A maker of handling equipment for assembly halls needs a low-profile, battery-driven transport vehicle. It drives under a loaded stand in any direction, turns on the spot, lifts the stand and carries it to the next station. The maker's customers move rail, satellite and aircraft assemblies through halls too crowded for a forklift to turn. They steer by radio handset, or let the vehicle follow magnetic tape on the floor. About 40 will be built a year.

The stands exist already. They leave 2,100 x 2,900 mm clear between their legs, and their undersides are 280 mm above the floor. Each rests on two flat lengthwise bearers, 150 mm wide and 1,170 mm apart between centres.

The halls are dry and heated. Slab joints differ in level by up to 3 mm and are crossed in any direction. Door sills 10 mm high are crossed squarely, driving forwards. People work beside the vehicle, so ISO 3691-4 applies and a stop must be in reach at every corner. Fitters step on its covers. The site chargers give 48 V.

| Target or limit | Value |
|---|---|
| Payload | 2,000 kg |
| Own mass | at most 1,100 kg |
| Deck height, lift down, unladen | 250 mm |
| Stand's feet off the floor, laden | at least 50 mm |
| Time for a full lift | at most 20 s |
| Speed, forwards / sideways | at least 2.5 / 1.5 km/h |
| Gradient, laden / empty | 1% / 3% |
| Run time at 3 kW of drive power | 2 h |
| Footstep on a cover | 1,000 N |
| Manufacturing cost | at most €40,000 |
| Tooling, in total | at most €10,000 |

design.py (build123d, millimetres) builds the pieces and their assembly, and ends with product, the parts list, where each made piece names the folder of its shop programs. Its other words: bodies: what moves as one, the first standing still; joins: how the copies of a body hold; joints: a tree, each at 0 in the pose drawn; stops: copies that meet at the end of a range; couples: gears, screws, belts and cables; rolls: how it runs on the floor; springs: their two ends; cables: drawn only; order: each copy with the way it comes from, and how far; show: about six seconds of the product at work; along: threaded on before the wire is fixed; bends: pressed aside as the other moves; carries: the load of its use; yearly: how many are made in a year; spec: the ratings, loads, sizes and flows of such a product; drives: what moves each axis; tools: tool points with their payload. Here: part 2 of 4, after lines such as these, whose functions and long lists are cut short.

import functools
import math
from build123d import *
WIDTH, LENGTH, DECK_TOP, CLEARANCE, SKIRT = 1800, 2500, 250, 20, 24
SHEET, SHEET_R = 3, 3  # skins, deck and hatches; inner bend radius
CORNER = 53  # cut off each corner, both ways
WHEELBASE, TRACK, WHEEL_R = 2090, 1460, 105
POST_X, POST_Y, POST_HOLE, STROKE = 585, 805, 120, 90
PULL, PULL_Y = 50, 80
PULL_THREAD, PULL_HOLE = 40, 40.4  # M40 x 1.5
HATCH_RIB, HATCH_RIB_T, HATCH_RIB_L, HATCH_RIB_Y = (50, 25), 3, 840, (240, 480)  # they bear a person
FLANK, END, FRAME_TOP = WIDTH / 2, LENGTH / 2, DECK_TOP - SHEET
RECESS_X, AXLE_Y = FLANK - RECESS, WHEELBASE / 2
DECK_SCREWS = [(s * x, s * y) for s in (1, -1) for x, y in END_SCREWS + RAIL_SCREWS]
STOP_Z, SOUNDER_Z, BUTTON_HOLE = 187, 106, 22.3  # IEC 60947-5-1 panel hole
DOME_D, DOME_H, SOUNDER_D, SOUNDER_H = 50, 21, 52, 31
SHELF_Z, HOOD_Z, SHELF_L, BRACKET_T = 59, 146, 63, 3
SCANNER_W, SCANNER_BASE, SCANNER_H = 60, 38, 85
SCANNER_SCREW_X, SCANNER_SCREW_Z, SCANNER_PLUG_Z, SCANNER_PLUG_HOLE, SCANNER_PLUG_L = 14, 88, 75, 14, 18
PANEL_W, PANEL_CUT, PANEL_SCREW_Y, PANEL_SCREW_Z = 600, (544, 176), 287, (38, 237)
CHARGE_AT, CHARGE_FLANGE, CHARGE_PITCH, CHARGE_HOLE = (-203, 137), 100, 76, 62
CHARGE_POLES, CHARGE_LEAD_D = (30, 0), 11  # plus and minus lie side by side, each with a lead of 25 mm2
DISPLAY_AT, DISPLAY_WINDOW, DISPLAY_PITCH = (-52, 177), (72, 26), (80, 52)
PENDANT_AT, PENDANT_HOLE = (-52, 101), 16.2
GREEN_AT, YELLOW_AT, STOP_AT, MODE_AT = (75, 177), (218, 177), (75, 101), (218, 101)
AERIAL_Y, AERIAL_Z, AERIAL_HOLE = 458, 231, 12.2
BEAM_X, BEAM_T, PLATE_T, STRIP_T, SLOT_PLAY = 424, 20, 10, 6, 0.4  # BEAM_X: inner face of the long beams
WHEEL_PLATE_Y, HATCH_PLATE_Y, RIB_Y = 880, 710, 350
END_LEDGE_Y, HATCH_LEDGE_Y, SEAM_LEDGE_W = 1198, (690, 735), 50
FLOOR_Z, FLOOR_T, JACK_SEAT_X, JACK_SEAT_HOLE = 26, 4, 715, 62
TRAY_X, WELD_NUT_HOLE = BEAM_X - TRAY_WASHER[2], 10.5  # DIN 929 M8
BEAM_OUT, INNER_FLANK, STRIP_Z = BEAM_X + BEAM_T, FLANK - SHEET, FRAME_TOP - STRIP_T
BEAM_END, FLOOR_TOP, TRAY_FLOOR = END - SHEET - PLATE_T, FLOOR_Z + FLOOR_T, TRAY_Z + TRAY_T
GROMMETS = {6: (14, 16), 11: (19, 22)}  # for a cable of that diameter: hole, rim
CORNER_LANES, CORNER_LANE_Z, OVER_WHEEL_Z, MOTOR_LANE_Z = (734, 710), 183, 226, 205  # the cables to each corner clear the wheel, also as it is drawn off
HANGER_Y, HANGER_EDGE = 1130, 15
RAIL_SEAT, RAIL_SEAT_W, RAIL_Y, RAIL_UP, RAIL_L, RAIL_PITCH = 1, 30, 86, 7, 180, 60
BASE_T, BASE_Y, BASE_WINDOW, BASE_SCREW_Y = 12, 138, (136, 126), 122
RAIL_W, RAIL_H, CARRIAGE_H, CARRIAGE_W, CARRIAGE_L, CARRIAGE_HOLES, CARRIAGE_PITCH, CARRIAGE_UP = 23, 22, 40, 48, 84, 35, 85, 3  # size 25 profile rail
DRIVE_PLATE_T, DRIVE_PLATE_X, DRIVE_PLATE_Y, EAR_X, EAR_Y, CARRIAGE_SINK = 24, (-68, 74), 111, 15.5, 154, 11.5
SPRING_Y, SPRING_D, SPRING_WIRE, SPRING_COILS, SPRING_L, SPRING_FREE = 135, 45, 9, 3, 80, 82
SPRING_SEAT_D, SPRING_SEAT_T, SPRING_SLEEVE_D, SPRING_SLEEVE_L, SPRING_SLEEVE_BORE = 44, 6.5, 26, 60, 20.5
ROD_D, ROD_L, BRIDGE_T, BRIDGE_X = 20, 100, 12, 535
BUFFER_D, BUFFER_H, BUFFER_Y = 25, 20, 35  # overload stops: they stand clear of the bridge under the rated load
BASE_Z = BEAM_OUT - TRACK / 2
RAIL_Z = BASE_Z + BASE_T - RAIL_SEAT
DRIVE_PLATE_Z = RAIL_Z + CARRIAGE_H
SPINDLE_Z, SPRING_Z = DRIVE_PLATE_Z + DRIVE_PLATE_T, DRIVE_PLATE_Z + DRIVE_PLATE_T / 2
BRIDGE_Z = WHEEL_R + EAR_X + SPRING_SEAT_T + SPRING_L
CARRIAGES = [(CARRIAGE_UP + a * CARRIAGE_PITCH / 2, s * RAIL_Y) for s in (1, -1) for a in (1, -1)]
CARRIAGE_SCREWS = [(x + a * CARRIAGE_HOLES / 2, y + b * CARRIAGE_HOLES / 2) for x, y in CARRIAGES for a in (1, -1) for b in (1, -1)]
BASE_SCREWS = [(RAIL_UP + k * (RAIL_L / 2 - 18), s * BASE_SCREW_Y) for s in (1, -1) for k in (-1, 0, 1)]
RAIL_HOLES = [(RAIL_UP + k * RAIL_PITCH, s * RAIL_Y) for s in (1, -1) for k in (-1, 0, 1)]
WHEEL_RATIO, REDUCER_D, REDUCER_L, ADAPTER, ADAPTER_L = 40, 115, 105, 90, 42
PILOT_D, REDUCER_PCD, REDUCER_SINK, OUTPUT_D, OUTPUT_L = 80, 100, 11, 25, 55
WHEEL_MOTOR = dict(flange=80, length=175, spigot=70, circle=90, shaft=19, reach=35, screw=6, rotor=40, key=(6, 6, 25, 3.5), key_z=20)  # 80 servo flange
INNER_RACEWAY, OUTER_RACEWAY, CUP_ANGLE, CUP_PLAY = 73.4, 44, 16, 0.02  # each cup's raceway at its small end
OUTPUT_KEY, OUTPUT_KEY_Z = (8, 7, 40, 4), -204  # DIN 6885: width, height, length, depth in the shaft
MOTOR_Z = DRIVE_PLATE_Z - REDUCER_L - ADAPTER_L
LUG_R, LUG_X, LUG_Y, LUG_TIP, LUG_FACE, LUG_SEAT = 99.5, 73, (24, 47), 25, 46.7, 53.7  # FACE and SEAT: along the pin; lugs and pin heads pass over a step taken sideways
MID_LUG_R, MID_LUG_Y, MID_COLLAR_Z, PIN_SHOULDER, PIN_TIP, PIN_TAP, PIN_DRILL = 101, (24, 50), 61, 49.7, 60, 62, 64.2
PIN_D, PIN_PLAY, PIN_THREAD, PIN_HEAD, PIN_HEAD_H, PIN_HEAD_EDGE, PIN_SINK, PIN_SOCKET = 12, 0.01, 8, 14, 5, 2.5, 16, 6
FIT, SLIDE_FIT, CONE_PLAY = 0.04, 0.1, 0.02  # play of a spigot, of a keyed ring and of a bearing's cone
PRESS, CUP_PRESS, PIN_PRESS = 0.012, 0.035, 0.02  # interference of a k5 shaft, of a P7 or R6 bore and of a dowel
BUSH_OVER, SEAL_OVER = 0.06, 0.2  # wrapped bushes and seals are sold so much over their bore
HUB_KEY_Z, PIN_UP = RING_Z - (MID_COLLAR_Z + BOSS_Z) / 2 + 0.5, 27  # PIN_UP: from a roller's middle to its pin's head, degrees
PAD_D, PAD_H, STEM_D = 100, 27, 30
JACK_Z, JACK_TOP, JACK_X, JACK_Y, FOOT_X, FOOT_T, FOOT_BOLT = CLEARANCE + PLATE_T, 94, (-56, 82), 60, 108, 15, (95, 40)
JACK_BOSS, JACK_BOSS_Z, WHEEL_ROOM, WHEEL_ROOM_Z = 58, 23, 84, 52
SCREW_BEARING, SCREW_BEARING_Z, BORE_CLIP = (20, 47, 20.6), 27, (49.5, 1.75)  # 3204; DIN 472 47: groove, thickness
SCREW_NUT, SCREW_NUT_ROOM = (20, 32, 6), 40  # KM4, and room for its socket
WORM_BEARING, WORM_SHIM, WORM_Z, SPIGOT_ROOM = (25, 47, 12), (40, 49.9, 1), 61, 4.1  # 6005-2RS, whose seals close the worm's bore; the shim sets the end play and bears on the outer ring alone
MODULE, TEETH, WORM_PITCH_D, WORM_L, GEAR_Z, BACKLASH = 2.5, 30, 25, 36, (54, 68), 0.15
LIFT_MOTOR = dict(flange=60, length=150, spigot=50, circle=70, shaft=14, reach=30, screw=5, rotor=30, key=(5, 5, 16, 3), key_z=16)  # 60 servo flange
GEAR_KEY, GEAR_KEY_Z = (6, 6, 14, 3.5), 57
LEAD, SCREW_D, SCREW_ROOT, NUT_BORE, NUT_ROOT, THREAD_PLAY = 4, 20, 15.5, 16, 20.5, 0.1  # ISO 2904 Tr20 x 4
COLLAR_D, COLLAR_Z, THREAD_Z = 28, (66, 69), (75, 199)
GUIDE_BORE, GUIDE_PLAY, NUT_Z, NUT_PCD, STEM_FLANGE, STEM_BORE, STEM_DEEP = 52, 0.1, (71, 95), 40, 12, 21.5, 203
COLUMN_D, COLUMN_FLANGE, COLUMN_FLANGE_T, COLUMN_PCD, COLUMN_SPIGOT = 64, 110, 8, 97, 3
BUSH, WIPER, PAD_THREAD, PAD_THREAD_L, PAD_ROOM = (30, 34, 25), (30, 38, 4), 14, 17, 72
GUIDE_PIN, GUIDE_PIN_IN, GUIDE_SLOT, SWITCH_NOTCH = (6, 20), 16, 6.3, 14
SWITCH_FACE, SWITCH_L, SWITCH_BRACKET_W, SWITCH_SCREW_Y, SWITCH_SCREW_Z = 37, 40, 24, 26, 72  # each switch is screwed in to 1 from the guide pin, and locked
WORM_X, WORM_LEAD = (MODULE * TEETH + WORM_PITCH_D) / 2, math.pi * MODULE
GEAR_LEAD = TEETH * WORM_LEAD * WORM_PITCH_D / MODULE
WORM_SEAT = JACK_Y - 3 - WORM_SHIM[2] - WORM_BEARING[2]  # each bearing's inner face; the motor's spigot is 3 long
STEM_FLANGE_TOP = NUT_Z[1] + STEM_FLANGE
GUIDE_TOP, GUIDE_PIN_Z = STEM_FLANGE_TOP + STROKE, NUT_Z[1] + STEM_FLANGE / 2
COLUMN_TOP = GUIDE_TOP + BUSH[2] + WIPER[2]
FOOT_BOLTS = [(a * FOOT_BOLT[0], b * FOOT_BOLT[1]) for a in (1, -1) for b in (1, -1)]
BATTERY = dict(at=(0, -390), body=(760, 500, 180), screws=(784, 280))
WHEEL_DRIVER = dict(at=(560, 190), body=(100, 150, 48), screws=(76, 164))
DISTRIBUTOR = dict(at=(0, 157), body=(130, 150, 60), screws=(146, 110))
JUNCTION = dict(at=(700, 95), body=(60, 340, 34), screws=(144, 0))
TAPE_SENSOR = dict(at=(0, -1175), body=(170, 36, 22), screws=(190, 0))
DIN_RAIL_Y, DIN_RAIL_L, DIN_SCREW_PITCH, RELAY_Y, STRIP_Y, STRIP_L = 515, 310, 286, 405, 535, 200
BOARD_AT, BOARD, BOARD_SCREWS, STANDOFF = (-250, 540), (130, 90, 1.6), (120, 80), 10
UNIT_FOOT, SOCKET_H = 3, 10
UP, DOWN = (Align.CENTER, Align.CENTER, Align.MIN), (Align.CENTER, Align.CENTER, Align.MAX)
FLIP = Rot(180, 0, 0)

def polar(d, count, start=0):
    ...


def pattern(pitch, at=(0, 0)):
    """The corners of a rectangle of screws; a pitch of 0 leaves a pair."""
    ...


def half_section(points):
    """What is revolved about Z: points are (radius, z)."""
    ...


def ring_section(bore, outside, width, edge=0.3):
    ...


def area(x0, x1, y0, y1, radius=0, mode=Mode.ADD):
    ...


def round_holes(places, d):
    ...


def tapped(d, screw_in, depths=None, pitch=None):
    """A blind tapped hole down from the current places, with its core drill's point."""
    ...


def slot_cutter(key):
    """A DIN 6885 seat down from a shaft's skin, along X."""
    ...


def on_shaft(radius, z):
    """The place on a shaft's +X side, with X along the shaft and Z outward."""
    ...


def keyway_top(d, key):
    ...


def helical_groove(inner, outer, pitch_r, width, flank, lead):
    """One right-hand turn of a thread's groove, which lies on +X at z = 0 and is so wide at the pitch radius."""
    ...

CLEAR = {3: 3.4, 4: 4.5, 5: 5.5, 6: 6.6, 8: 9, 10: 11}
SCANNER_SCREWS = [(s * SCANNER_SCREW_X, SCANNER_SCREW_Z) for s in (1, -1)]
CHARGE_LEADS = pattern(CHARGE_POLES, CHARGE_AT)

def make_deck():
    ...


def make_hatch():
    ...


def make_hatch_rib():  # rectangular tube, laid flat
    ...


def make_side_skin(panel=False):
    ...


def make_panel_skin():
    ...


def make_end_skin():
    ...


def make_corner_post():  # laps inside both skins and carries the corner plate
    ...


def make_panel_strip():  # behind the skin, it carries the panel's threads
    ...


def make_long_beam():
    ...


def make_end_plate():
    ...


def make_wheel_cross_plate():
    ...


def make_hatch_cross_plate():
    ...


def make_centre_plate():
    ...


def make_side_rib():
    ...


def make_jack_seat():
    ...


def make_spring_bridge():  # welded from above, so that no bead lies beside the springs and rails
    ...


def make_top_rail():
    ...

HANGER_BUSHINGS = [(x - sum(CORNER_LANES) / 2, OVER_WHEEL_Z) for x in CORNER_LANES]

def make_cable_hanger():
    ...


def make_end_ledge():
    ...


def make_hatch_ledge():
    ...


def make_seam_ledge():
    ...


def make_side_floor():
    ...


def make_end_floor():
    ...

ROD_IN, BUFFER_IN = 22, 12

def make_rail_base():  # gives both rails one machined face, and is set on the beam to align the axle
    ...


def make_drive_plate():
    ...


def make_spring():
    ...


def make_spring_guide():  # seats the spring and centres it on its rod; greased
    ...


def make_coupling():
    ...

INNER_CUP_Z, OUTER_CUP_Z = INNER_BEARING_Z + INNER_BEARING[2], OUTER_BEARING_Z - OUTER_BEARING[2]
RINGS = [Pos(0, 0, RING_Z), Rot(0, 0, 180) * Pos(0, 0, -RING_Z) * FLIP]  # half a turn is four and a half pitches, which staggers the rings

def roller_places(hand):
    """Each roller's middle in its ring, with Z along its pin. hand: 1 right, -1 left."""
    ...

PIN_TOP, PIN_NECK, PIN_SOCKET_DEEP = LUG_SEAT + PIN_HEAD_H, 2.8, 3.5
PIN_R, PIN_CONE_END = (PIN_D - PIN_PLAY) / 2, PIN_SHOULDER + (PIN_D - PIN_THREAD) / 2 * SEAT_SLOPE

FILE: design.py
PIN = [(0, -PIN_TIP), (PIN_THREAD / 2, -PIN_TIP, 0.8), (PIN_THREAD / 2, -PIN_SHOULDER - PIN_NECK), (3.2, -PIN_SHOULDER - PIN_NECK), (3.2, -PIN_CONE_END), (PIN_THREAD / 2, -PIN_CONE_END), (PIN_R, -PIN_SHOULDER),
       (PIN_R, LUG_SEAT - 1.5), (PIN_R - 0.3, LUG_SEAT - 1.5), (PIN_R - 0.3, LUG_SEAT), (PIN_HEAD / 2, LUG_SEAT), (PIN_HEAD / 2, PIN_TOP, PIN_HEAD_EDGE), (0, PIN_TOP)]


def make_roller_pin():
    with BuildPart() as pin:
        revolve(half_section(PIN), Axis.Z)
        revolve(half_section([(0, PIN_TOP), (PIN_SOCKET / 2, PIN_TOP), (PIN_SOCKET / 2, PIN_TOP - PIN_SOCKET_DEEP - 0.5), (0, PIN_TOP - PIN_SOCKET_DEEP - 1.6)]), Axis.Z, mode=Mode.SUBTRACT)
        with BuildSketch(Plane.XY.offset(PIN_TOP)):
            RegularPolygon(PIN_SOCKET / 2 + 0.03, 6, major_radius=False)
        extrude(amount=-PIN_SOCKET_DEEP, mode=Mode.SUBTRACT)
    return pin.part


COLUMN_SCREW_IN, LIFT_MOTOR_IN, SWITCH_SCREW_IN, NUT_SCREW_IN = 8, 8, 9, 8
BORE_CLIP_Z = SCREW_BEARING_Z + SCREW_BEARING[2]
WORM_PLACE = Pos(WORM_X, 0, WORM_Z) * Rot(-90, 0, 0)  # Z toward the motor
WORM_CLIP_Z = -WORM_SEAT - WORM_BEARING[2] - BORE_CLIP[1]


def make_jack_housing():
    with BuildPart() as housing:
        with BuildSketch(Plane.XY.offset(JACK_Z)):
            area(-FOOT_X, FOOT_X, -JACK_Y - 2, JACK_Y)
            round_holes(FOOT_BOLTS, CLEAR[10])
        extrude(amount=FOOT_T)
        with BuildSketch(Plane.XY.offset(JACK_Z)):
            area(*JACK_X, -JACK_Y - 2, JACK_Y)
        extrude(amount=JACK_TOP - JACK_Z)
        with Locations((0, 0, JACK_Z)):
            Cylinder(JACK_BOSS / 2, JACK_Z - JACK_BOSS_Z, align=DOWN)
        seat, groove = SCREW_BEARING[1] / 2, BORE_CLIP[0] / 2
        revolve(half_section([(0, JACK_BOSS_Z), (SCREW_NUT_ROOM / 2, JACK_BOSS_Z), (SCREW_NUT_ROOM / 2, SCREW_BEARING_Z), (seat, SCREW_BEARING_Z), (seat, BORE_CLIP_Z), (groove, BORE_CLIP_Z), (groove, BORE_CLIP_Z + BORE_CLIP[1] + 0.1),
                              (seat, BORE_CLIP_Z + BORE_CLIP[1] + 0.1), (seat, WHEEL_ROOM_Z), (WHEEL_ROOM / 2, WHEEL_ROOM_Z), (WHEEL_ROOM / 2, JACK_TOP, 0.5), (WHEEL_ROOM / 2 + 1, JACK_TOP), (0, JACK_TOP + 1)]), Axis.Z, mode=Mode.SUBTRACT)
        with Locations(WORM_PLACE):
            Cylinder(WORM_BEARING[1] / 2, 3 * JACK_Y, mode=Mode.SUBTRACT)
        with Locations(WORM_PLACE * Pos(0, 0, JACK_Y)):
            Cylinder(LIFT_MOTOR["spigot"] / 2, SPIGOT_ROOM, align=DOWN, mode=Mode.SUBTRACT)
        with Locations(WORM_PLACE * Pos(0, 0, WORM_CLIP_Z - 0.1)):
            Cylinder(groove, BORE_CLIP[1] + 0.1, align=UP, mode=Mode.SUBTRACT)
        for hole, places in ((tapped(6, COLUMN_SCREW_IN), [Pos(x, y, JACK_TOP) for x, y in polar(COLUMN_PCD, 4, 45)]),
                             (tapped(5, LIFT_MOTOR_IN), [WORM_PLACE * Pos(x, y, JACK_Y) for x, y in polar(LIFT_MOTOR["circle"], 4, 45)]),
                             (tapped(5, SWITCH_SCREW_IN), [Pos(JACK_X[0], y, SWITCH_SCREW_Z) * Rot(0, -90, 0) for y in (-SWITCH_SCREW_Y, SWITCH_SCREW_Y)])):
            with Locations(*places):
                add(hole, mode=Mode.SUBTRACT)
    return housing.part


WORM_OD, WORM_ROOT, WORM_NECK = WORM_PITCH_D + 2 * MODULE, WORM_PITCH_D - 2.5 * MODULE, 12
WORM_END, WORM_DEEP, WORM_KEYWAY = WORM_SEAT + WORM_BEARING[2] - 0.5, JACK_Y - LIFT_MOTOR["reach"] - 1, 22
WORM_SIDE = [(WORM_OD / 2, WORM_L / 2), (WORM_ROOT / 2 - 0.1, WORM_L / 2), (WORM_ROOT / 2 - 0.1, WORM_L / 2 + WORM_NECK), (WORM_OD / 2, WORM_L / 2 + WORM_NECK), (WORM_OD / 2, WORM_SEAT),
             ((WORM_BEARING[0] + PRESS) / 2, WORM_SEAT), ((WORM_BEARING[0] + PRESS) / 2, WORM_END, 0.5)]
WORM = [(0, -WORM_END), *[(p[0], -p[1], *p[2:]) for p in WORM_SIDE[::-1]], *WORM_SIDE, (LIFT_MOTOR["shaft"] / 2, WORM_END, 0.5), (LIFT_MOTOR["shaft"] / 2, WORM_DEEP), (0, WORM_DEEP)]
WORM_GAP = WORM_LEAD / 2 + BACKLASH


def make_worm():
    key = LIFT_MOTOR["key"]
    with BuildPart() as worm:
        revolve(half_section(WORM), Axis.Z)
        groove = helical_groove(WORM_ROOT / 2, WORM_OD / 2 + 0.5, WORM_PITCH_D / 2, WORM_GAP, 20, WORM_LEAD)
        with BuildPart(mode=Mode.PRIVATE) as thread:
            Cylinder(WORM_OD / 2, WORM_L)
            for k in range(-4, 3):
                add(groove.moved(Pos(0, 0, (k + 0.5) * WORM_LEAD)), mode=Mode.SUBTRACT)
        Cylinder(WORM_OD, WORM_L, mode=Mode.SUBTRACT)
        add(thread.part)
        with BuildSketch(Plane.XY.offset(WORM_END)):
            area(0, keyway_top(LIFT_MOTOR["shaft"], key), -key[0] / 2, key[0] / 2)
        extrude(amount=-WORM_KEYWAY, mode=Mode.SUBTRACT)
    return worm.part


GEAR_OD, GEAR_HUB = MODULE * (TEETH + 2), 28
GEAR_BLANK = [(GEAR_HUB / 2, BORE_CLIP_Z), (GEAR_HUB / 2, GEAR_Z[0]), (GEAR_OD / 2, GEAR_Z[0]), (GEAR_OD / 2, GEAR_Z[1]), (COLLAR_D / 2 + 2, GEAR_Z[1]), (COLLAR_D / 2 + 2, COLLAR_Z[0]),
              (SCREW_BEARING[0] / 2, COLLAR_Z[0], 0.6), (SCREW_BEARING[0] / 2, BORE_CLIP_Z, 0.5)]


def gear_section():
    """Involute teeth of 20 degrees, one of them on +X."""
    pitch, pressure = MODULE * TEETH / 2, math.radians(20)
    base, root, tip = pitch * math.cos(pressure), pitch - 1.25 * MODULE, pitch + MODULE + 0.3
    involute = lambda angle: math.tan(angle) - angle
    half = lambda r: (math.pi * MODULE / 2 - BACKLASH) / (2 * pitch) + involute(pressure) - involute(math.acos(min(base / r, 1)))
    radii, foot = [base + (tip - base) * k / 5 for k in range(6)], half(base) + 0.2 * MODULE / root
    at = lambda r, angle: (r * math.cos(angle), r * math.sin(angle))
    with BuildSketch() as section:
        with BuildLine():
            for k in range(TEETH):
                here, following = 2 * math.pi * k / TEETH, 2 * math.pi * (k + 1) / TEETH
                for s in (-1, 1):
                    Line(at(root, here + s * foot), at(base, here + s * half(base)))
                    Spline(*[at(r, here + s * half(r)) for r in radii])
                Line(at(tip, here - half(tip)), at(tip, here + half(tip)))
                Line(at(root, here + foot), at(root, following - foot))
        make_face()
    return section.sketch


def make_worm_wheel():
    width = GEAR_Z[1] - GEAR_Z[0] + 2
    twist = 360 * width / GEAR_LEAD
    with BuildPart() as wheel:
        add(Solid.extrude_linear_with_rotation(gear_section().face().moved(Pos(0, 0, GEAR_Z[0] - 1) * Rot(0, 0, -twist / 2)), (0, 0, GEAR_Z[0] - 1), (0, 0, width), twist))
        Cylinder(GEAR_HUB, GEAR_Z[0], align=UP)
        revolve(half_section(GEAR_BLANK), Axis.Z, mode=Mode.INTERSECT)
        with BuildSketch():
            area(0, keyway_top(SCREW_BEARING[0], GEAR_KEY), -GEAR_KEY[0] / 2, GEAR_KEY[0] / 2)
        extrude(amount=GEAR_Z[1], mode=Mode.SUBTRACT)
    return wheel.part


SCREW_FOOT = SCREW_BEARING_Z - SCREW_NUT[2]  # M20 x 1 for the lock nut
LIFT_SCREW = [(0, SCREW_FOOT), (SCREW_BEARING[0] / 2, SCREW_FOOT, 0.5), (SCREW_BEARING[0] / 2, COLLAR_Z[0]), (COLLAR_D / 2, COLLAR_Z[0]), (COLLAR_D / 2, COLLAR_Z[1], 0.5), (SCREW_ROOT / 2 - 0.1, COLLAR_Z[1]),
              (SCREW_ROOT / 2 - 0.1, THREAD_Z[0]), (SCREW_D / 2, THREAD_Z[0]), (SCREW_D / 2, THREAD_Z[1]), (0, THREAD_Z[1])]


def make_lift_screw():
    with BuildPart() as screw:
        revolve(half_section(LIFT_SCREW), Axis.Z)
        groove = helical_groove(SCREW_ROOT / 2, SCREW_D / 2 + 0.3, SCREW_D / 2 - LEAD / 4, LEAD / 2 + THREAD_PLAY, 15, LEAD)
        for z in range(THREAD_Z[0] - LEAD, THREAD_Z[1] + LEAD, LEAD):
            add(groove.moved(Pos(0, 0, z + 0.5)), mode=Mode.SUBTRACT)
        seat = slot_cutter(GEAR_KEY)
        with Locations(on_shaft(SCREW_BEARING[0] / 2, GEAR_KEY_Z)):
            add(seat, mode=Mode.SUBTRACT)
    return screw.part


NUT_SINK = NUT_Z[1] - NUT_Z[0] - (25 - NUT_SCREW_IN)
NUT_SPIGOT = (28, 2)
NUT = [((GUIDE_BORE - GUIDE_PLAY) / 2, NUT_Z[0], 0.5), ((GUIDE_BORE - GUIDE_PLAY) / 2, NUT_Z[1], 0.5), ((NUT_SPIGOT[0] - FIT) / 2, NUT_Z[1]), ((NUT_SPIGOT[0] - FIT) / 2, NUT_Z[1] + NUT_SPIGOT[1], 0.4),
       (NUT_BORE / 2, NUT_Z[1] + NUT_SPIGOT[1]), (NUT_BORE / 2, NUT_Z[0])]


def make_lift_nut():
    with BuildPart() as nut:
        revolve(half_section(NUT), Axis.Z)
        groove = helical_groove(NUT_BORE / 2 - 0.3, NUT_ROOT / 2, SCREW_D / 2 - LEAD / 4, LEAD / 2 + THREAD_PLAY, -15, LEAD)
        for z in range(THREAD_Z[0] - 3 * LEAD, NUT_Z[1] + LEAD, LEAD):
            add(groove.moved(Pos(0, 0, z + 0.5 + LEAD / 2)), mode=Mode.SUBTRACT)
        with Locations(*[Pos(x, y, NUT_Z[0]) * FLIP for x, y in polar(NUT_PCD, 4, 45)]):
            CounterBoreHole(CLEAR[5] / 2, 9 / 2, NUT_SINK)
    return nut.part


STEM_R, STEM_TOP, PAD_RELIEF = (STEM_D - FIT) / 2, COLUMN_TOP + PAD_THREAD_L, (11.7, 3)
STEM = [(GUIDE_BORE / 2 - 0.5, NUT_Z[1], 0.5), (GUIDE_BORE / 2 - 0.5, STEM_FLANGE_TOP, 0.5), (STEM_R, STEM_FLANGE_TOP), (STEM_R, COLUMN_TOP - 2), (STEM_R - 0.7, COLUMN_TOP), (PAD_RELIEF[0] / 2, COLUMN_TOP), (PAD_RELIEF[0] / 2, COLUMN_TOP + PAD_RELIEF[1]),
        (PAD_THREAD / 2, COLUMN_TOP + PAD_RELIEF[1]), (PAD_THREAD / 2, STEM_TOP, 1), (0, STEM_TOP), (0, STEM_DEEP + STEM_BORE / 2 * math.tan(math.radians(20))), (STEM_BORE / 2, STEM_DEEP),
        (STEM_BORE / 2, NUT_Z[1] + NUT_SPIGOT[1] + 0.5), (NUT_SPIGOT[0] / 2, NUT_Z[1] + NUT_SPIGOT[1] + 0.5), (NUT_SPIGOT[0] / 2, NUT_Z[1], 0.5)]
GUIDE_PIN_PLACE = Pos(-GUIDE_PIN_IN, 0, GUIDE_PIN_Z) * Rot(0, -90, 0)


def make_stem():
    with BuildPart() as stem:
        revolve(half_section(STEM), Axis.Z)
        with Locations(*polar(NUT_PCD, 4, 45)):
            Hole(5 / 2)
        with Locations(GUIDE_PIN_PLACE * Pos(0, 0, -GUIDE_PIN_IN)):
            Cylinder((GUIDE_PIN[0] - PIN_PRESS) / 2, GUIDE_BORE, align=UP, mode=Mode.SUBTRACT)
    return stem.part


PAD_TAP, PAD_DRILL, PAD_CORE = PAD_THREAD_L + 2.3, PAD_THREAD_L + 4.6, PAD_THREAD - 1.5  # M14 x 1.5
PAD = [(PAD_D / 2, DECK_TOP - PAD_H, 0.5), (PAD_D / 2, DECK_TOP, 1), (0, DECK_TOP), (0, COLUMN_TOP + PAD_DRILL), (PAD_CORE / 2, COLUMN_TOP + PAD_DRILL), (PAD_CORE / 2, COLUMN_TOP + PAD_TAP),
       (PAD_THREAD / 2, COLUMN_TOP + PAD_TAP), (PAD_THREAD / 2, COLUMN_TOP), (PAD_ROOM / 2, COLUMN_TOP), (PAD_ROOM / 2, DECK_TOP - PAD_H, 0.5)]


def make_pad():
    with BuildPart() as pad:
        revolve(half_section(PAD), Axis.Z)
    return pad.part


COLUMN_FOOT, COLUMN_SHOULDER = JACK_TOP - COLUMN_SPIGOT, JACK_TOP + COLUMN_FLANGE_T
COLUMN = [((WHEEL_ROOM - FIT) / 2, COLUMN_FOOT, 0.5), ((WHEEL_ROOM - FIT) / 2, JACK_TOP), (COLUMN_FLANGE / 2, JACK_TOP, 0.5), (COLUMN_FLANGE / 2, COLUMN_SHOULDER, 0.5), (COLUMN_D / 2, COLUMN_SHOULDER),
          (COLUMN_D / 2, COLUMN_TOP, 0.5), (WIPER[1] / 2, COLUMN_TOP, 0.3), (WIPER[1] / 2, COLUMN_TOP - WIPER[2]), (BUSH[1] / 2, COLUMN_TOP - WIPER[2], 0.3), (BUSH[1] / 2, GUIDE_TOP),
          (GUIDE_BORE / 2, GUIDE_TOP), (GUIDE_BORE / 2, COLUMN_FOOT, 1)]


def make_column():
    with BuildPart() as column:
        revolve(half_section(COLUMN), Axis.Z)
        with Locations(*polar(COLUMN_PCD, 4, 45)):
            Hole(CLEAR[6] / 2)
        with BuildSketch(Plane.ZY):
            with Locations((GUIDE_PIN_Z + STROKE / 2, 0)):
                SlotCenterToCenter(STROKE + 1, GUIDE_SLOT)
        extrude(amount=COLUMN_FLANGE, mode=Mode.SUBTRACT)
        with BuildSketch():  # room for the lower limit switch
            area(-COLUMN_FLANGE, -COLUMN_D / 2 - 1, -SWITCH_NOTCH / 2, SWITCH_NOTCH / 2, 5)
        extrude(amount=COLUMN_SHOULDER, mode=Mode.SUBTRACT)
    return column.part


SWITCH_Z = (GUIDE_PIN_Z, GUIDE_PIN_Z + STROKE)


def make_switch_bracket():
    with BuildPart() as bracket:
        with BuildSketch():
            area(-SWITCH_SCREW_Y - 9, SWITCH_SCREW_Y + 9, SWITCH_SCREW_Z - 12, SWITCH_SCREW_Z + 12, 4)
            area(-SWITCH_BRACKET_W / 2, SWITCH_BRACKET_W / 2, SWITCH_SCREW_Z, SWITCH_Z[1] + 12, 4)
            round_holes(pattern((2 * SWITCH_SCREW_Y, 0), (0, SWITCH_SCREW_Z)), CLEAR[5])
            round_holes([(0, z) for z in SWITCH_Z], 8)  # M8 x 1
        extrude(amount=SHEET)
    return bracket.part


def make_controller_board():
    with BuildPart() as board:
        with BuildSketch():
            RectangleRounded(*BOARD[:2], 3)
            round_holes(pattern(BOARD_SCREWS), 3.2)
        extrude(amount=BOARD[2])
    return board.part


# ==== Bought parts, modelled to their sizes
def make_turned(points):
    with BuildPart() as part:
        revolve(half_section(points), Axis.Z)
    return part.part


def make_ring(bore, outside, width, edge=0.3):
    with BuildPart() as ring:
        revolve(ring_section(bore, outside, width, edge), Axis.Z)
    return ring.part


def make_socket_screw(points, key, top, deep):
    with BuildPart() as screw:
        revolve(half_section(points), Axis.Z)
        with BuildSketch(Plane.XY.offset(top)):
            RegularPolygon(key / 2, 6, major_radius=False)
        extrude(amount=-deep, mode=Mode.SUBTRACT)
    return screw.part


@functools.cache
def make_cap_screw(d, length):  # ISO 4762
    head, key = {3: (5.5, 2.5), 4: (7, 3), 5: (8.5, 4), 6: (10, 5), 8: (13, 6), 10: (16, 8)}[d]
    return make_socket_screw([(0, -length), (d / 2, -length, 0.1 * d), (d / 2, 0), (head / 2, 0), (head / 2, d, 0.08 * d), (0, d)], key, d, 0.55 * d)


@functools.cache
def make_button_screw(d, length):  # ISO 7380
    head, high, key = {3: (5.7, 1.65, 2), 4: (7.6, 2.2, 2.5), 5: (9.5, 2.75, 3), 6: (10.5, 3.3, 4)}[d]
    return make_socket_screw([(0, -length), (d / 2, -length, 0.1 * d), (d / 2, 0), (head / 2, 0), (head / 2, 0.15 * high), (0.4 * head, 0.6 * high), (0.22 * head, high), (0, high)], key, high, 0.6 * high)


@functools.cache
def make_countersunk_screw(d, length):  # ISO 10642
    return make_socket_screw([(0, -length), (d / 2, -length, 0.1 * d), (d / 2, -0.62 * d), (1.12 * d, 0), (0, 0)], {3: 2, 4: 2.5, 6: 4}[d], 0, 0.4 * d)


def make_set_screw():  # ISO 4026 M6 x 6
    return make_socket_screw([(0, -6), (3, -6, 0.6), (3, 0), (0, 0)], 3, 0, 2.3)


def make_spring_rod():  # ISO 7379 shoulder screw
    return make_socket_screw([(0, -ROD_IN), (8, -ROD_IN, 1), (8, -4.8), (6.6, -4.8), (6.6, 0), (ROD_D / 2, 0), (ROD_D / 2, ROD_L), (15, ROD_L), (15, ROD_L + 14, 1), (0, ROD_L + 14)], 10, ROD_L + 14, 8.8)


def make_nut(d, flats, high):
    with BuildPart() as nut:
        with BuildSketch():
            RegularPolygon(flats / 2, 6, major_radius=False)
            Circle(d / 2, mode=Mode.SUBTRACT)
        extrude(amount=high)
    return nut.part


def make_weld_nut():  # DIN 929 M8, with the collar that centres it
    with BuildPart() as nut:
        add(make_nut(8, 14, 5.5))
        Cylinder(WELD_NUT_HOLE / 2 - 0.03, 1, align=DOWN)
        Hole(8 / 2)
    return nut.part


def make_lock_nut(d):  # ISO 10511
    flats, hexagon, high = {4: (7, 3.2, 5), 5: (8, 4.7, 6.2)}[d]
    with BuildPart() as nut:
        add(make_nut(d, flats, hexagon))
        revolve(half_section([(d / 2, hexagon), (0.47 * flats, hexagon), (0.4 * flats, high), (d / 2, high)]), Axis.Z)
    return nut.part


def make_key(key):  # DIN 6885 A
    with BuildPart() as part:
        add(slot_cutter(key).moved(Pos(0, 0, key[3])))
        chamfer(part.edges().filter_by(Axis.Z, reverse=True), 0.3)
    return part.part


def make_circlip(bore, outside, thickness, gap):
    with BuildPart() as clip:
        with BuildSketch():
            Circle(outside / 2)
            Circle(bore / 2, mode=Mode.SUBTRACT)
            area(-gap / 2, gap / 2, -outside, 0, mode=Mode.SUBTRACT)
        extrude(amount=thickness)
    return clip.part


def raceway(small_end, z):
    return small_end / 2 + z * math.tan(math.radians(CUP_ANGLE))


def make_cup(bearing, small_end):  # a taper roller bearing's outer ring; its back lies on z = 0
    _, outside, _, _, width, corner = bearing
    with BuildPart() as ring:
        Cylinder(outside / 2, width, align=UP)
        fillet(ring.edges().filter_by(GeomType.CIRCLE).sort_by(Axis.Z)[0], corner)
        Cone(raceway(small_end, 0) + CUP_PLAY, raceway(small_end, width) + CUP_PLAY, width, align=UP, mode=Mode.SUBTRACT)
    return ring.part


def make_cone(bearing, small_end):  # inner ring and the envelope of its rollers, in the cup's coordinates
    bore, outside, whole, width, _, corner = bearing
    front, low, high = whole - width, whole - 0.87 * width, whole - 0.19 * width
    small_rib, large_rib = bore / 2 + 0.12 * (outside - bore), (bore + outside) / 4
    with BuildPart() as ring:
        revolve(half_section([(bore / 2, front), (small_rib, front), (small_rib, low), (raceway(small_end, low), low), (raceway(small_end, high), high), (large_rib, high), (large_rib, whole), (bore / 2, whole)]), Axis.Z)
        fillet(ring.edges().filter_by(GeomType.CIRCLE).group_by(Axis.Z)[-1].sort_by(SortBy.RADIUS)[0], corner)
    return ring.part


def make_inner_ring(bearing):
    return make_ring(bearing[0], bearing[0] + 0.32 * (bearing[1] - bearing[0]), bearing[2], 0.6)


def make_outer_ring(bearing):  # with its balls and shields
    lip, wall = (bearing[0] + 0.32 * (bearing[1] - bearing[0])) / 2 + 0.05, bearing[1] / 2 - 0.16 * (bearing[1] - bearing[0])
    return make_turned([(lip, 0.5), (wall, 0.5), (wall, 0), (bearing[1] / 2, 0, 0.6), (bearing[1] / 2, bearing[2], 0.6), (wall, bearing[2]), (wall, bearing[2] - 0.5), (lip, bearing[2] - 0.5)])


def make_lip_seal(seal):
    bore, outside, width = seal[0] / 2, (seal[1] + SEAL_OVER) / 2, seal[2]
    return make_turned([(bore + 0.8, 0), (outside, 0, 0.3), (outside, width, 0.3), (outside - 1.5, width), (outside - 1.5, 1.5), (bore + 1.8, 1.5), (bore + 1.8, width - 0.5), (bore, width - 0.5), (bore, 0.6 * width)])


def make_bearing_nut():  # GUK M30 x 1.5
    with BuildPart() as nut:
        revolve(half_section([(15, 0), (22, 0, 2), (22, 7.5), (19, 7.5), (19, 10.7, 1), (15, 10.7)]), Axis.Z)
        with PolarLocations(22, 4):
            Box(4, 5, 11, align=UP, mode=Mode.SUBTRACT)
    return nut.part


def make_screw_nut():  # KM4
    bore, outside, high = SCREW_NUT
    with BuildPart() as nut:
        revolve(half_section([(bore / 2, 0), (13, 0), (outside / 2, 1.7), (outside / 2, high), (bore / 2, high)]), Axis.Z)
        with PolarLocations(outside / 2, 4):
            Box(4, 4, high, align=UP, mode=Mode.SUBTRACT)
    return nut.part


def rail_section(play):
    side = [(RAIL_W / 2 + play, -play), (RAIL_W / 2 + play, 10), (8.3 + play, 12.8), (8.3 + play, 15), (RAIL_W / 2 + play, 17.6), (RAIL_W / 2 + play, RAIL_H + play)]
    with BuildSketch(Plane.YZ) as section:
        Polygon(*side, *[(-y, z) for y, z in side[::-1]], align=None)
    return section.sketch


def make_rail():
    with BuildPart() as rail:
        extrude(rail_section(0), RAIL_L / 2, both=True)
        with Locations(*[(k * RAIL_PITCH, 0, RAIL_H) for k in (-1, 0, 1)]):
            CounterBoreHole(7 / 2, 11 / 2, 9)
    return rail.part


def make_carriage():
    with BuildPart() as carriage:
        with Locations((0, 0, 5.5)):
            Box(58, CARRIAGE_W, CARRIAGE_H - 5.5, align=UP)
            Box(CARRIAGE_L, CARRIAGE_W - 2, CARRIAGE_H - 7.5, align=UP)
        extrude(rail_section(0.05), CARRIAGE_L, both=True, mode=Mode.SUBTRACT)
        with Locations(*[(x, y, CARRIAGE_H) for x, y in pattern((CARRIAGE_HOLES, CARRIAGE_HOLES))]):
            Cylinder(3, 8, align=DOWN, mode=Mode.SUBTRACT)
    return carriage.part


def make_buffer():
    return make_turned([(0, -BUFFER_IN), (4, -BUFFER_IN, 0.6), (4, 0), (BUFFER_D / 2, 0), (BUFFER_D / 2, BUFFER_H, 1.5), (0, BUFFER_H)])


def make_reducer_housing():  # the output face lies on z = 0
    back = -REDUCER_L - ADAPTER_L
    with BuildPart() as housing:
        revolve(half_section([(0, 4), ((PILOT_D - FIT) / 2, 4, 0.5), ((PILOT_D - FIT) / 2, 0), (REDUCER_D / 2, 0, 1), (REDUCER_D / 2, -REDUCER_L, 3), (0, -REDUCER_L)]), Axis.Z)
        with BuildSketch(Plane.XY.offset(back)):
            RectangleRounded(ADAPTER, ADAPTER, 8)
        extrude(amount=ADAPTER_L)
        revolve(half_section([(0, 4), (17.55, 4), (17.55, -19.9), (30.05, -19.9), (30.05, -60.1), (9.05, -60.1), (9.05, back + 45.1), (22.05, back + 45.1), (22.05, back + 34.9), (16.05, back + 34.9), (16.05, back + 3.5),
                              (WHEEL_MOTOR["spigot"] / 2, back + 3.5), (WHEEL_MOTOR["spigot"] / 2, back), (0, back)]), Axis.Z, mode=Mode.SUBTRACT)
        with Locations(*polar(REDUCER_PCD, 4, 45)):
            Cylinder(5, 20, align=DOWN, mode=Mode.SUBTRACT)
        with Locations(*[(x, y, back) for x, y in polar(WHEEL_MOTOR["circle"], 4, 45)]):
            Cylinder(3, 14, align=UP, mode=Mode.SUBTRACT)
    return housing.part


def make_reducer_output():
    with BuildPart() as output:
        revolve(half_section([(0, -60), (30, -60), (30, -20), (17.5, -20), (17.5, 6), (OUTPUT_D / 2, 6), (OUTPUT_D / 2, OUTPUT_L, 1), (0, OUTPUT_L)]), Axis.Z)
        seat = slot_cutter(OUTPUT_KEY)
        with Locations(on_shaft(OUTPUT_D / 2, OUTPUT_KEY_Z - DRIVE_PLATE_Z)):
            add(seat, mode=Mode.SUBTRACT)
    return output.part


def make_reducer_input():  # sun shaft with its keyed hub
    back, bore, key = -REDUCER_L - ADAPTER_L, WHEEL_MOTOR["shaft"] / 2, WHEEL_MOTOR["key"]
    with BuildPart() as shaft:
        revolve(half_section([(0, -60.3), (9, -60.3), (9, back + 45), (22, back + 45), (22, back + 35), (16, back + 35), (16, back + 6), (bore, back + 6, 0.5), (bore, back + WHEEL_MOTOR["reach"] + 1), (0, back + WHEEL_MOTOR["reach"] + 1)]), Axis.Z)
        with BuildSketch(Plane.XY.offset(back)):
            area(0, keyway_top(2 * bore, key), -key[0] / 2, key[0] / 2)
        extrude(amount=WHEEL_MOTOR["reach"], mode=Mode.SUBTRACT)
    return shaft.part


def servo_flange_t(servo):
    return servo["screw"] * 2 - 2


def servo_sockets(servo):
    """The mouths of the power and the encoder socket, which point along +X."""
    return [(servo["flange"] / 2 + 16, 0, z - servo["length"]) for z in (55, 20)]


def servo_rotor(servo, top, play=0):
    shaft, rotor = servo["shaft"] / 2 + play, servo["rotor"] / 2 + 8 * play
    return [(0, -110 - play), (shaft, -110 - play), (shaft, -80 - play), (rotor, -80 - play), (rotor, play - 25), (shaft, play - 25), (shaft, top, *[0.5] * (not play)), (0, top)]


def make_servo_case(servo):  # the flange's face lies on z = 0
    side, length = servo["flange"], servo["length"]
    with BuildPart() as case:
        with BuildSketch():
            RectangleRounded(side, side, 4)
            round_holes(polar(servo["circle"], 4, 45), CLEAR[servo["screw"]])
        extrude(amount=-servo_flange_t(servo))
        with BuildSketch():
            Rectangle(side, side)
            Rectangle(servo["circle"] - 2 * servo["screw"], servo["circle"] - 2 * servo["screw"], rotation=45, mode=Mode.INTERSECT)
        extrude(amount=-length)
        chamfer(case.edges().group_by(Axis.Z)[0], 2)
        Cylinder((servo["spigot"] - FIT) / 2, 3, align=UP)
        revolve(half_section(servo_rotor(servo, 3, 0.05)), Axis.Z, mode=Mode.SUBTRACT)
        for (x, y, z), d in zip(servo_sockets(servo), (22, 16)):
            with Locations(Pos(x, y, z) * Rot(0, 90, 0)):
                Cylinder(d / 2, 18, align=DOWN)
    return case.part


def make_servo_shaft(servo):
    with BuildPart() as shaft:
        revolve(half_section(servo_rotor(servo, servo["reach"])), Axis.Z)
        seat = slot_cutter(servo["key"])
        with Locations(on_shaft(servo["shaft"] / 2, servo["key_z"])):
            add(seat, mode=Mode.SUBTRACT)
    return shaft.part


def make_unit(unit, top=(), sides=(), hole=CLEAR[4]):
    """A cased unit on its foot plate. top: (x, y, d) of sockets on its lid; sides: (x, y, z, d) of those on its walls."""
    across, along, high = unit["body"]
    with BuildPart() as case:
        with BuildSketch():
            RectangleRounded(max(across, unit["screws"][0] + 3 * hole), max(along, unit["screws"][1] + 3 * hole), 2)
            round_holes(pattern(unit["screws"]), hole)
        extrude(amount=UNIT_FOOT)
        Box(across, along, high, align=UP)
        chamfer(case.edges().group_by(Axis.Z)[-1], 2)
        for x, y, d in top:
            with Locations((x, y, high)):
                Cylinder(d / 2, SOCKET_H, align=UP)
        for x, y, z, d in sides:
            with Locations(Plane((x, y, z), z_dir=(x, 0, 0) if abs(x) == across / 2 else (0, y, 0))):
                Cylinder(d / 2, SOCKET_H, align=UP)
    return case.part


WHEEL_SOCKETS, LIFT_SOCKETS = ((-36, -12, 12, 36), 50), ((-27, -9, 9, 27), 40)  # two rows on each driver's lid

FEED_X, FEED_Y, BUS_Z, CHARGE_Z = 45, (-52, -17, 18, 53), 40, CHARGE_AT[1] - TRAY_FLOOR
BATTERY_SOCKETS = dict(plus=-360, minus=0, precharge=40, converter=250, data=-310)
RELAY_BODY, RELAY_SOCKETS, RECEIVER_SOCKETS, TAPE_SOCKET = (110, 45, 80), (-45, 0, 45), ((-35, -15), (35, -20), (35, 20)), 60
PANEL_LEADS = [(DISPLAY_AT, -15), (GREEN_AT, -15), (YELLOW_AT, -15), (PENDANT_AT, 15), (STOP_AT, 15), (MODE_AT, 15)]  # and their rows on the junction box
STRIP_SOCKETS, STRIP_ROW, STRIP_H = [STRIP_Y + 18 * k for k in range(-5, 6)], 18, 50


def make_driver(unit, sockets):
    return make_unit(unit, [(x, s * sockets[1], 15) for x in sockets[0] for s in (1, -1)])


def make_battery():
    across, along, high = BATTERY["body"]
    sides = [(x, along / 2, BUS_Z, 22 if name in ("plus", "minus") else 14) for name, x in BATTERY_SOCKETS.items()]
    charging = [(across / 2, y - BATTERY["at"][1], CHARGE_Z, 20) for y, _ in CHARGE_LEADS]
    with BuildPart() as pack:
        add(make_unit(BATTERY, sides=sides + charging, hole=CLEAR[8]))
        with Locations(*level(pattern((across - 60, along - 60)), high)):  # M10 for eye bolts
            Cylinder(5, 20, align=DOWN, mode=Mode.SUBTRACT)
    return pack.part


def make_distributor():
    along = DISTRIBUTOR["body"][1] / 2
    return make_unit(DISTRIBUTOR, [(s * FEED_X, y, 18) for s in (1, -1) for y in FEED_Y], [(BATTERY_SOCKETS["minus"], -along, BUS_Z, 22), (BATTERY_SOCKETS["precharge"], -along, BUS_Z, 14), (FEED_X, along, BUS_Z, 22)])


def make_in_line(unit, top=()):
    return make_unit(unit, top, [(s * unit["body"][0] / 2, 0, BUS_Z, 20) for s in (1, -1)])


def make_junction_box():
    return make_unit(JUNCTION, [(x, at[0] - JUNCTION["at"][1], 12) for at, x in PANEL_LEADS] + [(0, JUNCTION["body"][1] / 2 - 15, 16)])


def make_tape_sensor():
    with BuildPart() as sensor:
        add(make_unit(TAPE_SENSOR, [(TAPE_SOCKET, 0, 12)]))
        Box(*TAPE_SENSOR["body"][:2], 8, align=DOWN)
    return sensor.part


def din_section():  # EN 60715 top hat, 35 x 7.5
    with BuildSketch(Plane.XZ) as section:
        half = [(13.5, 0), (13.5, 6.5), (17.5, 6.5), (17.5, 7.5), (12.5, 7.5), (12.5, 1)]
        Polygon(*half, *[(-x, z) for x, z in half[::-1]], align=None)
    return section.sketch


def make_din_rail():
    with BuildPart() as rail:
        extrude(din_section(), DIN_RAIL_L / 2, both=True)
        with Locations(*pattern((0, DIN_SCREW_PITCH))):
            Hole(CLEAR[4] / 2)
    return rail.part


def make_rail_unit(across, along, high, top):
    with BuildPart() as unit:
        with BuildSketch(Plane.XZ):
            area(-across / 2, across / 2, 4, high)
            area(-16.9, 16.9, 0, 7.5, mode=Mode.SUBTRACT)
            area(-17.5, 17.5, 6.5, 7.5, mode=Mode.SUBTRACT)
        extrude(amount=along / 2, both=True)
        with Locations(*[(x, y, high) for x, y in top]):
            Box(14, 14, SOCKET_H, align=UP)
    return unit.part


def make_standoff():
    with BuildPart() as standoff:
        revolve(half_section([(0, STANDOFF - 6), (1.5, STANDOFF - 6), (1.5, STANDOFF), (3.245, STANDOFF, 0.44), (3.245, 0, 0.44), (1.175, 0), (1.175, -0.75), (1.5, -0.75), (1.5, -6, 0.3), (0, -6)]), Axis.Z)
        with BuildSketch():
            RegularPolygon(5.5 / 2, 6, major_radius=False, rotation=30)
        extrude(amount=STANDOFF, both=True, mode=Mode.INTERSECT)
    return standoff.part


def make_limit_switch():  # its sensing face lies on z = 0
    return make_turned([(0, 0), (4, 0, 0.4), (4, SWITCH_L - 4), (3, SWITCH_L - 4), (3, SWITCH_L), (0, SWITCH_L)])


def make_scanner():
    half = SCANNER_W / 2
    with BuildPart() as scanner:
        with BuildSketch():
            Rectangle(SCANNER_W, SCANNER_W)
            with Locations((half - 62, 0)):
                Circle(62, mode=Mode.INTERSECT)
        extrude(amount=SCANNER_BASE)
        chamfer(scanner.edges().filter_by(Axis.Y).group_by(Axis.Z)[0], 2)
        fillet(scanner.edges().filter_by(Axis.Z).group_by(Axis.X)[-1], 5)
        revolve(half_section([(0, SCANNER_BASE), (26, SCANNER_BASE), (16, SCANNER_H, 1), (0, SCANNER_H)]), Axis.Z)
        with Locations(Pos(-half, 0, SCANNER_PLUG_Z - SHELF_Z) * Rot(0, -90, 0)):
            Cylinder(6, SCANNER_PLUG_L, align=UP)
        with Locations(*[Pos(-half, y, z - SHELF_Z) * Rot(0, 90, 0) for y, z in SCANNER_SCREWS]):
            Cylinder(1.5, 6, align=UP, mode=Mode.SUBTRACT)
    return scanner.part


BUTTON_DEEP, BUTTON_ROOM, SOUNDER_DEEP, AERIAL_DEEP = 48, 10, 30, 24  # panel devices: the panel's front is z = 0


def behind_panel(thread, deep=BUTTON_DEEP):
    return [(0, -deep), (thread / 2 - 0.8, -deep, 1), (thread / 2 - 0.8, -14), (thread / 2, -14), (thread / 2, 0)]


def make_button_body(collar, high):
    return make_turned([*behind_panel(22), (collar / 2, 0), (collar / 2, high, 0.8), (9, high), (9, high - BUTTON_ROOM), (0, high - BUTTON_ROOM)])


def make_button_head(high, crown):
    """crown: its outline from the collar's top outward."""
    return make_turned([(0, high - BUTTON_ROOM + 5), (8.97, high - BUTTON_ROOM + 5), (8.97, high), *crown])


def make_stop_dome():
    with BuildPart() as dome:
        with BuildSketch(Plane.XZ):
            with BuildLine():
                Polyline((0, DOME_H), (0, 5 - BUTTON_ROOM + 1), (8.97, 5 - BUTTON_ROOM + 1), (8.97, 4), (DOME_D / 2, 4), (DOME_D / 2, 6))
                EllipticalCenterArc((0, 6), DOME_D / 2, DOME_H - 6, start_angle=0, arc_size=90)
            make_face()
        revolve(axis=Axis.Z)
    return dome.part


def make_sounder():
    return make_turned([*behind_panel(22, SOUNDER_DEEP), (SOUNDER_D / 2, 0), (SOUNDER_D / 2, SOUNDER_H, 2), (17, SOUNDER_H), (17, SOUNDER_H - 1.5), (0, SOUNDER_H - 1.5)])


CHARGE_T, CHARGE_LID, CHARGE_DEEP = 10, (62, 77), 40


def make_charging_socket():
    with BuildPart() as socket:
        with BuildSketch():
            RectangleRounded(CHARGE_FLANGE, CHARGE_FLANGE, 8)
            round_holes(pattern((CHARGE_PITCH, CHARGE_PITCH)), CLEAR[5])
        extrude(amount=CHARGE_T)
        revolve(half_section([(0, -CHARGE_DEEP), (CHARGE_HOLE / 2 - 1, -CHARGE_DEEP, 6), (CHARGE_HOLE / 2 - 1, 0), (44, 0), (44, CHARGE_LID[0]), (38, CHARGE_LID[0]), (38, 25), (0, 25)]), Axis.Z)
        with Locations(*[(x, y, 25) for x, y in pattern(CHARGE_POLES)]):
            Cylinder(7, 28, align=UP)
        with Locations((0, 47, CHARGE_LID[0])):  # the lid's hinge
            Box(22, 12, 18, align=DOWN)
    return socket.part


def make_charging_lid():
    with BuildPart() as lid:
        revolve(half_section([(0, CHARGE_LID[0] - 4), (38, CHARGE_LID[0] - 4), (38, CHARGE_LID[0]), (49, CHARGE_LID[0]), (49, CHARGE_LID[1] - 3), (30, CHARGE_LID[1] - 0.8), (0, CHARGE_LID[1])]), Axis.Z)
        fillet(lid.edges().filter_by(GeomType.CIRCLE).filter_by(lambda e: e.radius > 48).sort_by(Axis.Z)[-1], 3)
    return lid.part


DISPLAY_DEEP = 18


def make_display():  # behind the panel, whose back is z = 0
    with BuildPart() as display:
        Box(DISPLAY_PITCH[0] + 10, DISPLAY_PITCH[1] + 10, DISPLAY_DEEP, align=DOWN)
        Box(DISPLAY_WINDOW[0] - 1, DISPLAY_WINDOW[1] - 1, 2, align=UP)
        with Locations(*pattern(DISPLAY_PITCH)):
            Cylinder(1.5, 7, align=DOWN, mode=Mode.SUBTRACT)
        with Locations((0, 0, -DISPLAY_DEEP)):
            Cylinder(6, BUTTON_DEEP - SHEET - DISPLAY_DEEP, align=DOWN)
    return display.part


def make_pull():
    with BuildPart() as pull:
        with BuildSketch():
            RectangleRounded(PULL, PULL, 3)
        extrude(amount=1)
        revolve(half_section([*behind_panel(PULL_THREAD, 18), (0, 0)]), Axis.Z)
        Cylinder(17, 16, align=DOWN, mode=Mode.SUBTRACT)
        with BuildSketch():  # the mouth leaves a lip for the fingers
            Circle(16.5)
            area(-PULL, PULL, 8, PULL, mode=Mode.SUBTRACT)
        extrude(amount=1, mode=Mode.SUBTRACT)
    return pull.part


def make_grommet(bore, hole, rim, wall):
    return make_turned([(bore / 2, -3), (rim / 2, -3, 1), (rim / 2, 0), (hole / 2, 0), (hole / 2, wall), (rim / 2, wall), (rim / 2, wall + 3, 1), (bore / 2, wall + 3)])


# ==== Places. The corners count front right, rear left, rear right, front left; the front is -y.
SIDES, ENDS, HANDS = (1, -1, 1, -1), (-1, 1, 1, -1), (1, 1, -1, -1)
HALVES = [Rot(0, 0, 0), Rot(0, 0, 180)]
ACROSS, FACING, ALONG_X = Location(Plane.XZ), Location(Plane.YZ), Rot(0, 90, 0)
DRIVES = [Location(Plane((s * TRACK / 2, e * AXLE_Y, WHEEL_R), x_dir=(0, 0, 1), z_dir=(s, 0, 0))) for s, e in zip(SIDES, ENDS)]
WHEELS = [drive * Rot(0, 0, -hand * PIN_UP) for drive, hand in zip(DRIVES, HANDS)]
WHEEL_RINGS = [wheel * ring for wheel in WHEELS for ring in RINGS]
ROLLER_PLACES = [wheel * ring * place for wheel, hand in zip(WHEELS, HANDS) for ring in RINGS for place in roller_places(hand)]
JACKS = [Pos(s * POST_X, e * POST_Y, 0) * Rot(0, 0, 90 + 90 * e) for s, e in zip(SIDES, ENDS)]
INNER_CUPS, OUTER_CUPS = [drive * Pos(0, 0, INNER_CUP_Z) * FLIP for drive in DRIVES], [drive * Pos(0, 0, OUTER_CUP_Z) for drive in DRIVES]
WHEEL_MOTORS = [drive * Pos(0, 0, MOTOR_Z) for drive in DRIVES]
LIFT_SHAFTS = [jack * WORM_PLACE * Pos(0, 0, JACK_Y) * FLIP for jack in JACKS]
LIFT_MOTORS = [shaft * Rot(0, 0, 90) for shaft in LIFT_SHAFTS]
SWITCHES = [jack * Pos(-SWITCH_FACE, 0, z) * Rot(0, -90, 0) for jack in JACKS for z in SWITCH_Z]
CORNERS = [Pos(s * (FLANK - CORNER / 2), e * (END - CORNER / 2), 0) * Rot(0, 0, math.degrees(math.atan2(e, s))) for s, e in zip(SIDES, ENDS)]
CORNER_FACES = [corner * FACING for corner in CORNERS]
PANEL = Pos(RECESS_X + SHEET, 0, 0) * FACING
BEHIND = Pos(0, 0, -SHEET) * FLIP  # where a panel nut sits
STOPS = [face * Pos(0, STOP_Z) for face in CORNER_FACES]
SOUNDERS = [face * Pos(0, SOUNDER_Z) for face in CORNER_FACES[2:]]
BUTTONS = [PANEL * Pos(*at) for at in (GREEN_AT, YELLOW_AT, MODE_AT)]
AERIALS = [Pos(RECESS_X, 0, 0) * FACING * Pos(s * AERIAL_Y, AERIAL_Z) for s in (1, -1)]
HATCHES = [half * Pos(0, 0, FRAME_TOP) for half in HALVES]
SPRING_SEATS = [drive * Pos(EAR_X, s * SPRING_Y, SPRING_Z) * ALONG_X for drive in DRIVES for s in (1, -1)]


def bushings(corner_z, power_x, encoder_x):
    """Where the cables to the corners and to the wheel motors pass a cross plate, by their diameter."""
    places = {6: [*[(x, corner_z) for x in CORNER_LANES], (encoder_x, MOTOR_LANE_Z)], 11: [(power_x, MOTOR_LANE_Z)]}
    return {d: [(s * x, z) for s in (1, -1) for x, z in half] for d, half in places.items()}


HATCH_BUSHINGS = bushings(CORNER_LANE_Z, *[WHEEL_DRIVER["at"][0] + WHEEL_SOCKETS[0][column] for column in (1, 0)])
WHEEL_BUSHINGS = bushings(OVER_WHEEL_Z, *[TRACK / 2 + MOTOR_Z + z for _, _, z in servo_sockets(WHEEL_MOTOR)])
HANGERS = [Pos(s * sum(CORNER_LANES) / 2, e * HANGER_Y + PLATE_T / 2, 0) * ACROSS for s, e in zip(SIDES, ENDS)]
BUSHINGS = {d: [Pos(0, PLATE_T / 2 - y, 0) * ACROSS * Pos(*at) for y, plate in ((HATCH_PLATE_Y, HATCH_BUSHINGS), (WHEEL_PLATE_Y, WHEEL_BUSHINGS)) for at in plate[d]] for d in GROMMETS}


def on_floor(unit):
    return [half * Pos(unit["at"][0], e * unit["at"][1], FLOOR_TOP) for half in HALVES for e in (1, -1)]


def on_tray(unit, shift=0):
    return Pos(unit["at"][0] + shift, unit["at"][1], TRAY_FLOOR)


def copies(piece, frames, *places):
    """The piece at each of the places, in each of the frames."""
    return [Compound(piece.wrapped.Moved((frame * place).wrapped)) for frame in frames for place in places or [Location()]]


def level(points, z):
    return [Pos(x, y, z) for x, y in points]


def keys(key, frames, shaft_d, z):
    return copies(make_key(key), frames, on_shaft(shaft_d / 2 - key[3], z))

if __name__ == "__main__":
    cap, button, sunk = make_cap_screw, make_button_screw, make_countersunk_screw
    assembly = Compound(children=[
        *copies(make_long_beam(), HALVES, Pos(BEAM_X, 0, 0) * FACING),  # Long beam
        *copies(make_wheel_cross_plate(), HALVES, Pos(0, PLATE_T / 2 - WHEEL_PLATE_Y, 0) * ACROSS),  # Wheel cross plate
        *copies(make_hatch_cross_plate(), HALVES, Pos(0, PLATE_T / 2 - HATCH_PLATE_Y, 0) * ACROSS),  # Hatch cross plate
        *copies(make_grommet(6.2, *GROMMETS[6], PLATE_T), HALVES, *BUSHINGS[6]),  # Frame grommet
        *copies(make_grommet(11.2, *GROMMETS[11], PLATE_T), HALVES, *BUSHINGS[11]),  # Motor cable grommet
        *copies(make_cable_hanger(), HANGERS),  # Cable hanger
        *copies(make_grommet(6.2, *GROMMETS[6], PLATE_T), HANGERS, *level(HANGER_BUSHINGS, 0)),  # Hanger grommet
        *copies(make_end_plate(), HALVES, Pos(0, -BEAM_END, 0) * ACROSS),  # End plate
        Pos(0, PLATE_T / 2, 0) * ACROSS * make_centre_plate(),  # Centre plate-1
        *copies(make_jack_seat(), HALVES, Pos(POST_X, -POST_Y, CLEARANCE), Pos(POST_X, POST_Y, JACK_Z) * FLIP),  # Jack seat
        *copies(make_spring_bridge(), HALVES, Pos(0, 0, BRIDGE_Z), Pos(0, 0, BRIDGE_Z + BRIDGE_T) * FLIP),  # Spring bridge
        *copies(make_side_floor(), HALVES, Pos(0, 0, FLOOR_Z)),  # Side floor
        *copies(make_end_floor(), HALVES, Pos(0, 0, FLOOR_Z)),  # End floor
        *copies(make_side_rib(), HALVES, *[Pos(0, s * RIB_Y + STRIP_T / 2, 0) * ACROSS for s in (1, -1)]),  # Side rib
        *copies(make_top_rail(), HALVES, Pos(0, 0, STRIP_Z)),  # Top rail
        *copies(make_end_ledge(), HALVES, Pos(0, 0, STRIP_Z)),  # End ledge
        *copies(make_hatch_ledge(), HALVES, Pos(0, sum(HATCH_LEDGE_Y) / 2, STRIP_Z)),  # Hatch ledge
        Pos(0, 0, STRIP_Z) * make_seam_ledge(),  # Seam ledge-1
        Location() * make_panel_skin(),  # Panel side skin-1
        *copies(make_panel_strip(), [Pos(RECESS_X - SHEET - STRIP_T, 0, z) * FACING for z in PANEL_SCREW_Z]),  # Panel strip
        HALVES[1] * make_side_skin(),  # Plain side skin-1
        *copies(make_end_skin(), HALVES, Pos(0, SHEET - END, 0) * ACROSS),  # End skin
        *copies(make_corner_post(), CORNERS),  # Corner post
        Pos(0, 0, FRAME_TOP) * make_deck(),  # Deck-1
        *copies(sunk(4, 8), level(DECK_SCREWS, DECK_TOP)),  # Deck screw, thread lock
        *copies(make_hatch(), HATCHES),  # Hatch
        *copies(make_hatch_rib(), HATCHES, *[Pos(0, y, 0) * FLIP for y in HATCH_RIB_Y]),  # Hatch rib
        *copies(make_pull(), HATCHES, Pos(0, PULL_Y, SHEET)),  # Hatch pull
        *copies(make_nut(PULL_THREAD, 46, 6), HATCHES, Pos(0, PULL_Y, 0) * FLIP),  # Hatch pull nut

        *copies(make_rail_base(), DRIVES, Pos(0, 0, BASE_Z)),  # Rail base
        *copies(cap(10, 30), DRIVES, *level(BASE_SCREWS, BASE_Z + BASE_T)),  # Rail base screw
        *copies(make_rail(), DRIVES, *level(pattern((0, 2 * RAIL_Y), (RAIL_UP, 0))[::-1], RAIL_Z)),  # Profile rail
        *copies(cap(6, 20), DRIVES, *level(RAIL_HOLES, RAIL_Z + RAIL_H - 9)),  # Rail screw
        *copies(make_carriage(), DRIVES, *level(CARRIAGES, RAIL_Z)),  # Carriage
        *copies(make_drive_plate(), DRIVES, Pos(0, 0, DRIVE_PLATE_Z)),  # Drive plate
        *copies(cap(6, 20), DRIVES, *level(CARRIAGE_SCREWS, SPINDLE_Z - CARRIAGE_SINK)),  # Carriage screw
        *copies(make_buffer(), DRIVES, *[Pos(DRIVE_PLATE_X[1], s * BUFFER_Y, SPRING_Z) * ALONG_X for s in (1, -1)]),  # Buffer
        *copies(make_spring_guide(), SPRING_SEATS),  # Spring guide
        *copies(make_spring(), SPRING_SEATS, Pos(0, 0, SPRING_SEAT_T)),  # Suspension spring
        *copies(make_spring_rod(), SPRING_SEATS),  # Spring rod
        *copies(make_reducer_housing(), DRIVES, Pos(0, 0, DRIVE_PLATE_Z)),  # Reducer housing
        *copies(make_reducer_output(), WHEELS, Pos(0, 0, DRIVE_PLATE_Z)),  # Reducer output
        *copies(make_reducer_input(), DRIVES, Pos(0, 0, DRIVE_PLATE_Z)),  # Reducer input
        *copies(cap(10, 30), DRIVES, *level(polar(REDUCER_PCD, 4, 45), SPINDLE_Z - REDUCER_SINK)),  # Reducer screw
        *copies(make_servo_case(WHEEL_MOTOR), WHEEL_MOTORS),  # Wheel motor
        *copies(make_servo_shaft(WHEEL_MOTOR), WHEEL_MOTORS),  # Wheel motor shaft
        *keys(WHEEL_MOTOR["key"], WHEEL_MOTORS, WHEEL_MOTOR["shaft"], WHEEL_MOTOR["key_z"]),  # Wheel motor key
        *copies(cap(6, 20), WHEEL_MOTORS, *[p * FLIP for p in level(polar(WHEEL_MOTOR["circle"], 4, 45), -servo_flange_t(WHEEL_MOTOR))]),  # Wheel motor screw
        *keys(OUTPUT_KEY, WHEELS, OUTPUT_D, OUTPUT_KEY_Z),  # Output key
        *copies(make_coupling(), WHEELS),  # Coupling
